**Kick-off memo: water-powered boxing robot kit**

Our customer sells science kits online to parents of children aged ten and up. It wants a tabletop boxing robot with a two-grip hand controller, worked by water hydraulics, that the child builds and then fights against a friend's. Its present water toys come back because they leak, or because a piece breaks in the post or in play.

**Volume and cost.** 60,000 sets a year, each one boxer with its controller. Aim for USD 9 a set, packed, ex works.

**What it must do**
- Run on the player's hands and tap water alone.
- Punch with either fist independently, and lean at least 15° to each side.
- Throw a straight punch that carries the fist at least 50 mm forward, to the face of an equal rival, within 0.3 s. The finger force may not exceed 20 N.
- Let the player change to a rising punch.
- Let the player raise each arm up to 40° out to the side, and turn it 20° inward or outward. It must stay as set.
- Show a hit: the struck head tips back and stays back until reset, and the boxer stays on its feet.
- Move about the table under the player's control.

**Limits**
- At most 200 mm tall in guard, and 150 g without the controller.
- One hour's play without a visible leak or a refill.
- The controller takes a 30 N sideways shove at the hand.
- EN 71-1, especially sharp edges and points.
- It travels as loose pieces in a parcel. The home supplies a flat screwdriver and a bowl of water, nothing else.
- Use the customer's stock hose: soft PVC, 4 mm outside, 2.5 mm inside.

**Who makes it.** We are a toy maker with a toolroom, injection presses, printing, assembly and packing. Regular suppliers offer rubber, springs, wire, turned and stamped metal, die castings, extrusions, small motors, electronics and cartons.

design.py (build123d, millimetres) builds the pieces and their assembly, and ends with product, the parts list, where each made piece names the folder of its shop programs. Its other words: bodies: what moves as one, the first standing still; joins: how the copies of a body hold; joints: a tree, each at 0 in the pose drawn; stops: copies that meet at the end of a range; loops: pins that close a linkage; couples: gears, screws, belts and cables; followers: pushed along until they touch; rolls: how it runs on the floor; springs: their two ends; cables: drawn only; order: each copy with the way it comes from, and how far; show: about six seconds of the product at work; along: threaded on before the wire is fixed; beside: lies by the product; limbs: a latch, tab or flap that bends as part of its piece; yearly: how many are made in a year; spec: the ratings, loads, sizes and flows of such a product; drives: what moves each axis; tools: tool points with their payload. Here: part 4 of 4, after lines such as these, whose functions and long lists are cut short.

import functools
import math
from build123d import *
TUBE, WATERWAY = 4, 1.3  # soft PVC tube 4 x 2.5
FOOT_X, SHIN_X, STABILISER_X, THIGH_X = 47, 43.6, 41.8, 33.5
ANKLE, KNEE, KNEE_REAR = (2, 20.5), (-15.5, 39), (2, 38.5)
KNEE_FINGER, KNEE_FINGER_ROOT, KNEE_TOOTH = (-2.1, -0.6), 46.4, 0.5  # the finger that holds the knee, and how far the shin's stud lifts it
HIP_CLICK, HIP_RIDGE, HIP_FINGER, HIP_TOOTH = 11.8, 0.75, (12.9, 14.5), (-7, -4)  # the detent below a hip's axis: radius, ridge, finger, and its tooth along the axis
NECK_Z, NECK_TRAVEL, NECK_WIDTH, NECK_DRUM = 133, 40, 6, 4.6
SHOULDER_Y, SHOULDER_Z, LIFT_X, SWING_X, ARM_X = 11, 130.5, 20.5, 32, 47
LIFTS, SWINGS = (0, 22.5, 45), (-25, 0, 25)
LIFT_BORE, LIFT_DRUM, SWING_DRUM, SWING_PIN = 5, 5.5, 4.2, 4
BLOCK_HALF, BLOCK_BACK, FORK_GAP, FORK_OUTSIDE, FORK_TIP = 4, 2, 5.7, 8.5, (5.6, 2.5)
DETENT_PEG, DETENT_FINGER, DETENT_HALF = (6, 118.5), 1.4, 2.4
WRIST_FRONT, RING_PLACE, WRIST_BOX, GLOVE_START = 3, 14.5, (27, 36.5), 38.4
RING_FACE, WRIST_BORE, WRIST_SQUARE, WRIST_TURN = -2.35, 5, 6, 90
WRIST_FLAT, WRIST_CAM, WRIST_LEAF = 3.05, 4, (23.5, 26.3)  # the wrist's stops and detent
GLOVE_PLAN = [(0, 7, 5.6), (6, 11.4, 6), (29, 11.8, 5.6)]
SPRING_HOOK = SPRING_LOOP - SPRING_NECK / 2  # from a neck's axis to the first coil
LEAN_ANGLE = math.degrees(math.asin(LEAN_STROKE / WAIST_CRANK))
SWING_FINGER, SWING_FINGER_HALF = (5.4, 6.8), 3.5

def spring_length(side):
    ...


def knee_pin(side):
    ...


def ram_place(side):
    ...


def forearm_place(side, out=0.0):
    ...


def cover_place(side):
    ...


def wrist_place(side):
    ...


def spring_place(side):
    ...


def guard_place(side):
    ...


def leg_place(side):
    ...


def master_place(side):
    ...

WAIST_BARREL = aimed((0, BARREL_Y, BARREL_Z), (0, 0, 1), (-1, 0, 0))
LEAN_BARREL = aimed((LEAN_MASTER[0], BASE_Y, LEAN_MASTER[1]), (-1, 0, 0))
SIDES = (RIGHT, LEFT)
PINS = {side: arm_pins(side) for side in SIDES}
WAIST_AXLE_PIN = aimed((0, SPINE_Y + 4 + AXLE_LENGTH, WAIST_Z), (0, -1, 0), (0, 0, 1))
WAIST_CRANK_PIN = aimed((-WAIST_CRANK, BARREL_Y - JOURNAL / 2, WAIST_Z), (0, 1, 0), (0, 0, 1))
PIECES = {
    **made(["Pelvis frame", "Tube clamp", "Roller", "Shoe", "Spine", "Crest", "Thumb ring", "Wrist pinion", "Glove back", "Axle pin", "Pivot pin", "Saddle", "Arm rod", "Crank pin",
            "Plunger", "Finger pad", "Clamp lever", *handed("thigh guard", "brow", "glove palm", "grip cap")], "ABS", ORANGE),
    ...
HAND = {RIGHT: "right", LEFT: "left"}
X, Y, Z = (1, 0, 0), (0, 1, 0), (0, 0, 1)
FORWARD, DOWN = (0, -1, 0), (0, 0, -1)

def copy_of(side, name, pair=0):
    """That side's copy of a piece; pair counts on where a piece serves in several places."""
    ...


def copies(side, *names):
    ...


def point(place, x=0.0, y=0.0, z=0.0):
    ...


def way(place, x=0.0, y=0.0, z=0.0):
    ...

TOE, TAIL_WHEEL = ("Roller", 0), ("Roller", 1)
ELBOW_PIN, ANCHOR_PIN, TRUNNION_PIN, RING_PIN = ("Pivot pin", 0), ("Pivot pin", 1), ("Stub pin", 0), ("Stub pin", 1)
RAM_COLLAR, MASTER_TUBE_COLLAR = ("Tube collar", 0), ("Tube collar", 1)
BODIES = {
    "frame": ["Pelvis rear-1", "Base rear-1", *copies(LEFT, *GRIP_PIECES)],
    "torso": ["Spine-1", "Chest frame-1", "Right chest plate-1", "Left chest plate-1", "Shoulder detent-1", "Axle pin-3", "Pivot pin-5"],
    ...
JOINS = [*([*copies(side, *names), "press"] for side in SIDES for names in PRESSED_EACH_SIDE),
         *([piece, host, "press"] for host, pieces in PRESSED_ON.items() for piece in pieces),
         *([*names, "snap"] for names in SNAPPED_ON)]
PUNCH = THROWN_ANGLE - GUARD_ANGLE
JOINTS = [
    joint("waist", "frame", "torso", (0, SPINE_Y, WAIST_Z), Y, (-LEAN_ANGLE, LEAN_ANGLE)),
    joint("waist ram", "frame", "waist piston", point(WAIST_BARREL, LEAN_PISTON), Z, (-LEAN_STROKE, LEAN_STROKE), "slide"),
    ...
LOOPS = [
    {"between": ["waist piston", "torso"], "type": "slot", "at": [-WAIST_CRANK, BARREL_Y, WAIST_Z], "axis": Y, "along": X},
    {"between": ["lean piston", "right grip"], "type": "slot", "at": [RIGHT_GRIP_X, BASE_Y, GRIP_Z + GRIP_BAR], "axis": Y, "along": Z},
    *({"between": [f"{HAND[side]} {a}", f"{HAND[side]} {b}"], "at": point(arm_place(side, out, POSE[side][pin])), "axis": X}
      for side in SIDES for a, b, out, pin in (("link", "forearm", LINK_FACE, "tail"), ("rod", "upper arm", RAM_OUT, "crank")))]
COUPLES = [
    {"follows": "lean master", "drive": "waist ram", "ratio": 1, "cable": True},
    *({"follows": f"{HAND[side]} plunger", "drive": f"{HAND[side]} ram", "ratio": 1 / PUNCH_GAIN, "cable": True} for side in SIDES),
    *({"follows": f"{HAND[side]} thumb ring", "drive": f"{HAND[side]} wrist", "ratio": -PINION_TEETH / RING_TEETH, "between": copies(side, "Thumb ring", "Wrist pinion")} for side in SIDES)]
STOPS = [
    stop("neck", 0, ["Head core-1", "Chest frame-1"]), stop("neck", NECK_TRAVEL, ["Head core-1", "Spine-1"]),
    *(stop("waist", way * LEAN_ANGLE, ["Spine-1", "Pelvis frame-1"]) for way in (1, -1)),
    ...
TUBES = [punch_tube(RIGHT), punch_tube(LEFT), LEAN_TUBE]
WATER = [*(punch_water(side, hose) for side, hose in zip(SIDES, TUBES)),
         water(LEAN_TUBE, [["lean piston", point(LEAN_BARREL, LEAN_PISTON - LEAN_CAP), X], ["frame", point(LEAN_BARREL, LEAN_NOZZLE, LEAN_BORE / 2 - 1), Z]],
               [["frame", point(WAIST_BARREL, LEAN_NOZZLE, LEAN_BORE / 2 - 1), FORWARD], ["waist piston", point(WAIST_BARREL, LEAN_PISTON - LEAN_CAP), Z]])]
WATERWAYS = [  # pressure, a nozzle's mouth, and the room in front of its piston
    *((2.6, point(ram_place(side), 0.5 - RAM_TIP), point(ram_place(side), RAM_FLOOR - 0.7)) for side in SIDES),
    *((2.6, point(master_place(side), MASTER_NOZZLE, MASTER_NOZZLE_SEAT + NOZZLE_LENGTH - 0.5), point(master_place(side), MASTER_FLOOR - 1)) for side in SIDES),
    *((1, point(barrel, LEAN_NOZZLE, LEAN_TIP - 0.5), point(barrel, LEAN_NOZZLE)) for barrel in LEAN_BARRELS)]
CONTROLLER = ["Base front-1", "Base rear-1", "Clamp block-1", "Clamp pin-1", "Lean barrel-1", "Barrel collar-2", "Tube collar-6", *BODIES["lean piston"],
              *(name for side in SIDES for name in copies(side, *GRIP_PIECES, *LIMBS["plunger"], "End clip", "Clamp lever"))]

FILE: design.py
def detents(side):
    """The springy fingers that hold an arm's three settings and a leg's two."""
    finger, root = LIFT_X - LIFT_DRUM - 0.5 - DETENT_FINGER / 2, DETENT_PEG[1] + 3.4
    low, high = sorted((side * (finger - 2), side * (finger + 2)))
    middle, half = sum(SWING_FINGER) / 2, SWING_FINGER_HALF + 0.1
    near, far = sorted((side * (WRIST_CAM - 0.4), side * (WRIST_CAM + 1.5)))
    return [{"name": f"{HAND[side]} lift detent", "of": "Shoulder detent-1", "box": [[low, root, -3], [high, SHOULDER_Z + 2, 3]],
             "at": [side * finger, SHOULDER_Y, root], "axis": [0, -side, 0], "range": [0, 4.5]},
            {"name": f"{HAND[side]} swing detent", "of": copy_of(side, "Shoulder block"), "box": [[SWING_FINGER[0] - 0.1, 0.3 - FORK_GAP, -half], [SWING_X - LIFT_X, 5.2, half]],
             "at": [side * (LIFT_X + middle), SHOULDER_Y, SHOULDER_Z + 0.3 - FORK_GAP], "axis": [0, -side, 0], "range": [0, 4.5]},
            {"name": f"{HAND[side]} wrist detent", "of": copy_of(side, "Forearm cover"), "box": [[WRIST_LEAF[0] - 0.3, near, 0.5], [WRIST_LEAF[1] + 0.3, far, 10]],
             "at": point(cover_place(side), sum(WRIST_LEAF) / 2, side * (WRIST_CAM + 0.6), 10), "axis": way(cover_place(side), side), "range": [0, 5.5]},
            {"name": f"{HAND[side]} hip detent", "of": copy_of(side, "Hip"), "box": [[HIP_TOOTH[0] - 1, -HIP_FINGER[1] - 1, -3], [6.8, 1 - HIP_CLICK, 3]],
             "at": point(leg_place(side), 6.8, -sum(HIP_FINGER) / 2), "axis": [0, -side, 0], "range": [0, 4]},
            {"name": f"{HAND[side]} knee detent", "of": copy_of(side, "Thigh"), "box": [[KNEE_FINGER[0] - 0.2, KNEE_REAR[1] - 2.8, -2], [KNEE_FINGER[1] + 1.3, KNEE_FINGER_ROOT, 2]],
             "at": [side * THIGH_X, sum(KNEE_FINGER) / 2, KNEE_FINGER_ROOT], "axis": [-1, 0, 0], "range": [0, 4]}]


DETENTS = [*(entry for side in SIDES for entry in detents(side)),
           {"name": "neck detent", "of": "Shoulder detent-1", "box": [[-NECK_WIDTH / 2, DETENT_PEG[1] + 3, -1], [NECK_WIDTH / 2, NECK_Z + 1.2, 1.8]],
            "at": [0, SHOULDER_Y, DETENT_PEG[1] + 3], "axis": [-1, 0, 0], "range": [0, 3.5]}]


def put(name, source=None, travel=30, **more):
    return {"put": [name], **({"from": list(source), "travel": travel} if source else {}), **more}


def lock(name, place):
    """A pin goes in along its axis and is turned a quarter."""
    return put(name, way(place, -1), turn={"at": point(place), "axis": way(place, 1), "angle": 90})


def group(name, *steps):
    return {"group": name, "steps": list(steps)}


def leg_steps(side):
    def c(*name):
        return copy_of(side, *name)
    hand, outside, inside, above = HAND[side], (side, 0, 0), (-side, 0, 0), way(guard_place(side), z=1)
    return [
        group(f"{hand} stabiliser", put(c("Stabiliser")), put(c("Heel wheel"), outside), put(c("Wheel keeper"), outside), put(c(*TAIL_WHEEL), outside), put(c("Tail cheek"), outside)),
        group(f"{hand} foot", put(c("Sole")), put(c(*TOE), Z), put(c("Shoe"), Z)),
        group(f"{hand} thigh", put(c("Thigh")), put(c("Knee guard"), above), put(c("Thigh guard"), above), put(c("Hip"), inside, 40)),
        group(f"{hand} leg", put(c("Shin")), put(f"@{hand} stabiliser", inside), put(f"@{hand} foot", DOWN), put(f"@{hand} thigh", inside, 40), lock(c("Knee pin"), knee_pin(side)))]


def arm_steps(side):
    def c(*name):
        return copy_of(side, *name)
    hand, outside, inside, ram, forearm = HAND[side], (side, 0, 0), (-side, 0, 0), ram_place(side), forearm_place(side)
    pins = PINS[side]
    return [
        group(f"{hand} forearm", put(c("Forearm")), put(c("Wrist pinion"), inside), put(c("Wrist shaft"), way(forearm, 1)), put(c("Thumb ring"), inside), lock(c(*RING_PIN), pins["ring"]),
              put(c("Forearm cover"), way(forearm, 0, 1)), put(c("Glove back"), outside), put(c("Glove palm"), inside)),
        group(f"{hand} piston", put(c("Arm rod")), put(c("Small cap"), way(ram, -1), 12)),
        group(f"{hand} cylinder", put(c("Arm barrel")), put(f"@{hand} piston", way(ram, 1), 35), put(c("Saddle"), outside), put(c(*RAM_COLLAR), way(ram, -1), 15)),
        group(f"{hand} arm", put(c("Truss")), put(c("Upper arm"), outside), lock(c("Axle pin"), pins["axle"]), put(f"@{hand} forearm", outside, 45), lock(c(*ELBOW_PIN), pins["elbow"]),
              put(f"@{hand} cylinder", outside), lock(c(*TRUNNION_PIN), pins["trunnion"]), lock(c("Crank pin"), pins["crank"]),
              put(c("Link"), outside), lock(c(*ANCHOR_PIN), pins["anchor"]), lock(c("Cap pin"), pins["tail"]), put(c("Spring"), outside))]


def grip_steps(side):
    def c(*name):
        return copy_of(side, *name)
    hand, inside, master = HAND[side], (-side, 0, 0), master_place(side)
    return [
        group(f"{hand} master", put(c("Plunger")), put(c("Master collar"), way(master, 1), 50), put(c("Finger pad"), way(master, 1)), put(c("Medium cap"), way(master, -1), 12),
              put(c("Master barrel"), way(master, -1), 40), put(c(*MASTER_TUBE_COLLAR), way(master, 0, 1), 15)),
        group(f"{hand} grip", put(c("Grip")), put(f"@{hand} master", inside), put(c("Nose keeper"), inside), put(c("Grip cap"), inside), put(c("Grip strip"), inside),
              put(c("Sight tab"), way(master, -1), 8))]

def lean_cylinder_steps(name, barrel, number):
    closed_end = way(barrel, -1)
    return group(f"{name.lower()} cylinder", put(f"{name} rod-1"), put(f"Barrel collar-{number}", closed_end, 20), put(f"Lean piston-{number}", Y, 15), put(f"Large cap-{number}", closed_end, 12),
                 put(f"{name} barrel-1", closed_end), put(f"Tube collar-{number + 4}", way(barrel, 0, 1), 15))


# Each pair of cylinders is filled under water and joined by its tube before it goes in; the order leaves the tubes out
ORDER = [
    *(step for side in SIDES for steps in (arm_steps, leg_steps, grip_steps) for step in steps(side)),
    lean_cylinder_steps("Waist", WAIST_BARREL, 1), lean_cylinder_steps("Lean", LEAN_BARREL, 2),
    group("mask", put("Mask-1"), put("Eyes-1", Y), *(put(name, FORWARD) for name in ("Jaw-1", "Right brow-1", "Left brow-1", "Crest-1"))),
    group("torso", put("Spine-1"), *(put(name, FORWARD) for name in ("Shoulder block-1", "Shoulder block-2", "Shoulder detent-1", "Head core-1", "Chest frame-1", "Right chest plate-1", "Left chest plate-1"))),
    group("back", put("@torso"), put("Pelvis frame-1", Y), lock("Axle pin-3", WAIST_AXLE_PIN)),
    group("tilting grip", put("@right grip"), put("@lean cylinder", path=[[0, 0, 6.5], [30, 0, 0]])),
    group("controller", put("Base rear-1"), put("@tilting grip", FORWARD, 60), put("@left grip", FORWARD, 60), put("Base front-1", FORWARD, 50), put("End clip-1", (-1, 0, 0)), put("End clip-2", X),
          *(put(name, FORWARD) for name in ("Clamp block-1", "Clamp pin-1", "Clamp lever-1", "Clamp lever-2"))),
    put("Pelvis rear-1"), put("@waist cylinder", FORWARD, 40), put("@right leg", FORWARD, 90), put("@left leg", FORWARD, 90), put("Pelvis front-1", FORWARD),
    put("@back", Y, 50), put("Tube bracket-1", Y), lock("Pivot pin-5", WAIST_CRANK_PIN), put("@mask", FORWARD, 40),
    *(step for side in SIDES for step in (put(f"@{HAND[side]} arm", (side, 0, 0), 40), put(copy_of(side, "Swing pin"), Z))),
    put("@controller", Y), put("Tube clip-1", Z), put("Tube clamp-1", Z), put("Tube clamp-2", Z),
]

product = {
    "name": "Hydraulic boxing robot with its controller",
    "yearly": 60000,
    "pieces": PIECES,
    "bodies": BODIES,
    "joins": JOINS,
    "joints": JOINTS,
    "loops": LOOPS,
    "couples": COUPLES,
    "stops": STOPS,
    "springs": [{"copy": copy_of(side, "Spring"), "from": [f"{HAND[side]} barrel", point(spring_place(side), z=-SPRING_HOOK)],
                 "to": [f"{HAND[side]} upper arm", point(spring_place(side), z=spring_length(side) + SPRING_HOOK)]} for side in SIDES],
    "drives": [{"joint": "waist ram", "by": ["Waist barrel-1", "Lean piston-1"], "rated": 5.3, "peak": 8.8, "speed": 20},  # what 0.3 and 0.5 bar of suction give
               *({"joint": f"{HAND[side]} ram", "by": copies(side, "Arm barrel", "Arm rod"), "rated": 13, "peak": 20, "speed": 65} for side in SIDES)],
    "tools": [{"on": copy_of(side, "Glove back"), "at": point(wrist_place(side), GLOVE_START + GLOVE_PLAN[-1][0]), "payload_kg": 0.02} for side in SIDES],
    "rolls": {"along": FORWARD, "wheels": [[f"{HAND[side]} {name}", copy_of(side, *piece)] for side in SIDES for name, piece in (("heel wheel", ("Heel wheel",)), ("toe roller", TOE))]},
    "limbs": DETENTS,
    "followers": [{"joint": finger, "between": [finger, drum, *(["Pelvis front-1"] if "hip" in finger else [])], "toward": -1} for finger, drum in (entry["holds_by"] for entry in JOINTS if "detent" in entry.get("holds_by", [""])[0])],
    "cables": [*TUBES, *WATER],
    "beside": CONTROLLER,
    "order": ORDER,
    "show": [
        {"move": {"left punch": -PUNCH, "right punch": PUNCH, "roll": 20}, "seconds": 0.7},
        {"move": {"left punch": 0, "right punch": 0, "waist": -LEAN_ANGLE}, "seconds": 0.8},
        {"move": {"left punch": -PUNCH, "right punch": PUNCH, "waist": LEAN_ANGLE}, "seconds": 1},
        {"move": {"right punch": 0, "waist": 0}, "seconds": 0.6},
        {"move": {"left lift": LIFTS[1], "right lift": LIFTS[1], "left swing": SWINGS[-1], "right swing": SWINGS[0], "left wrist": WRIST_TURN, "right wrist": WRIST_TURN}, "seconds": 1},
        {"move": {"left punch": 0, "right punch": PUNCH}, "seconds": 0.6},
        {"move": {"left lift": 0, "right lift": 0, "left swing": 0, "right swing": 0, "left wrist": 0, "right wrist": 0}, "seconds": 0.8},
        {"move": {"right punch": 0, "neck": NECK_TRAVEL, "roll": 0}, "seconds": 0.6},
        {"move": {"neck": 0}, "seconds": 0.5}],
    "spec": {
        "grams": 125,
        "work": [*({"drive": f"{HAND[side]} plunger", "by": "finger", "out": f"{HAND[side]} punch", "travel": PUNCH} for side in SIDES),
                 {"drive": "grip tilt", "by": "hand", "out": "waist", "travel": round(2 * LEAN_ANGLE, 1)}],
        "loads": [{"in": barrel, "bar": 4} for barrel in ("Waist barrel-1", "Lean barrel-1", *(copy_of(side, name) for side in SIDES for name in ("Arm barrel", "Master barrel")))],
        "flows": [{"of": "water", "bar": bar, "in": mouth, "out": room, "bore": WATERWAY - 0.1} for bar, mouth, room in WATERWAYS]},
}
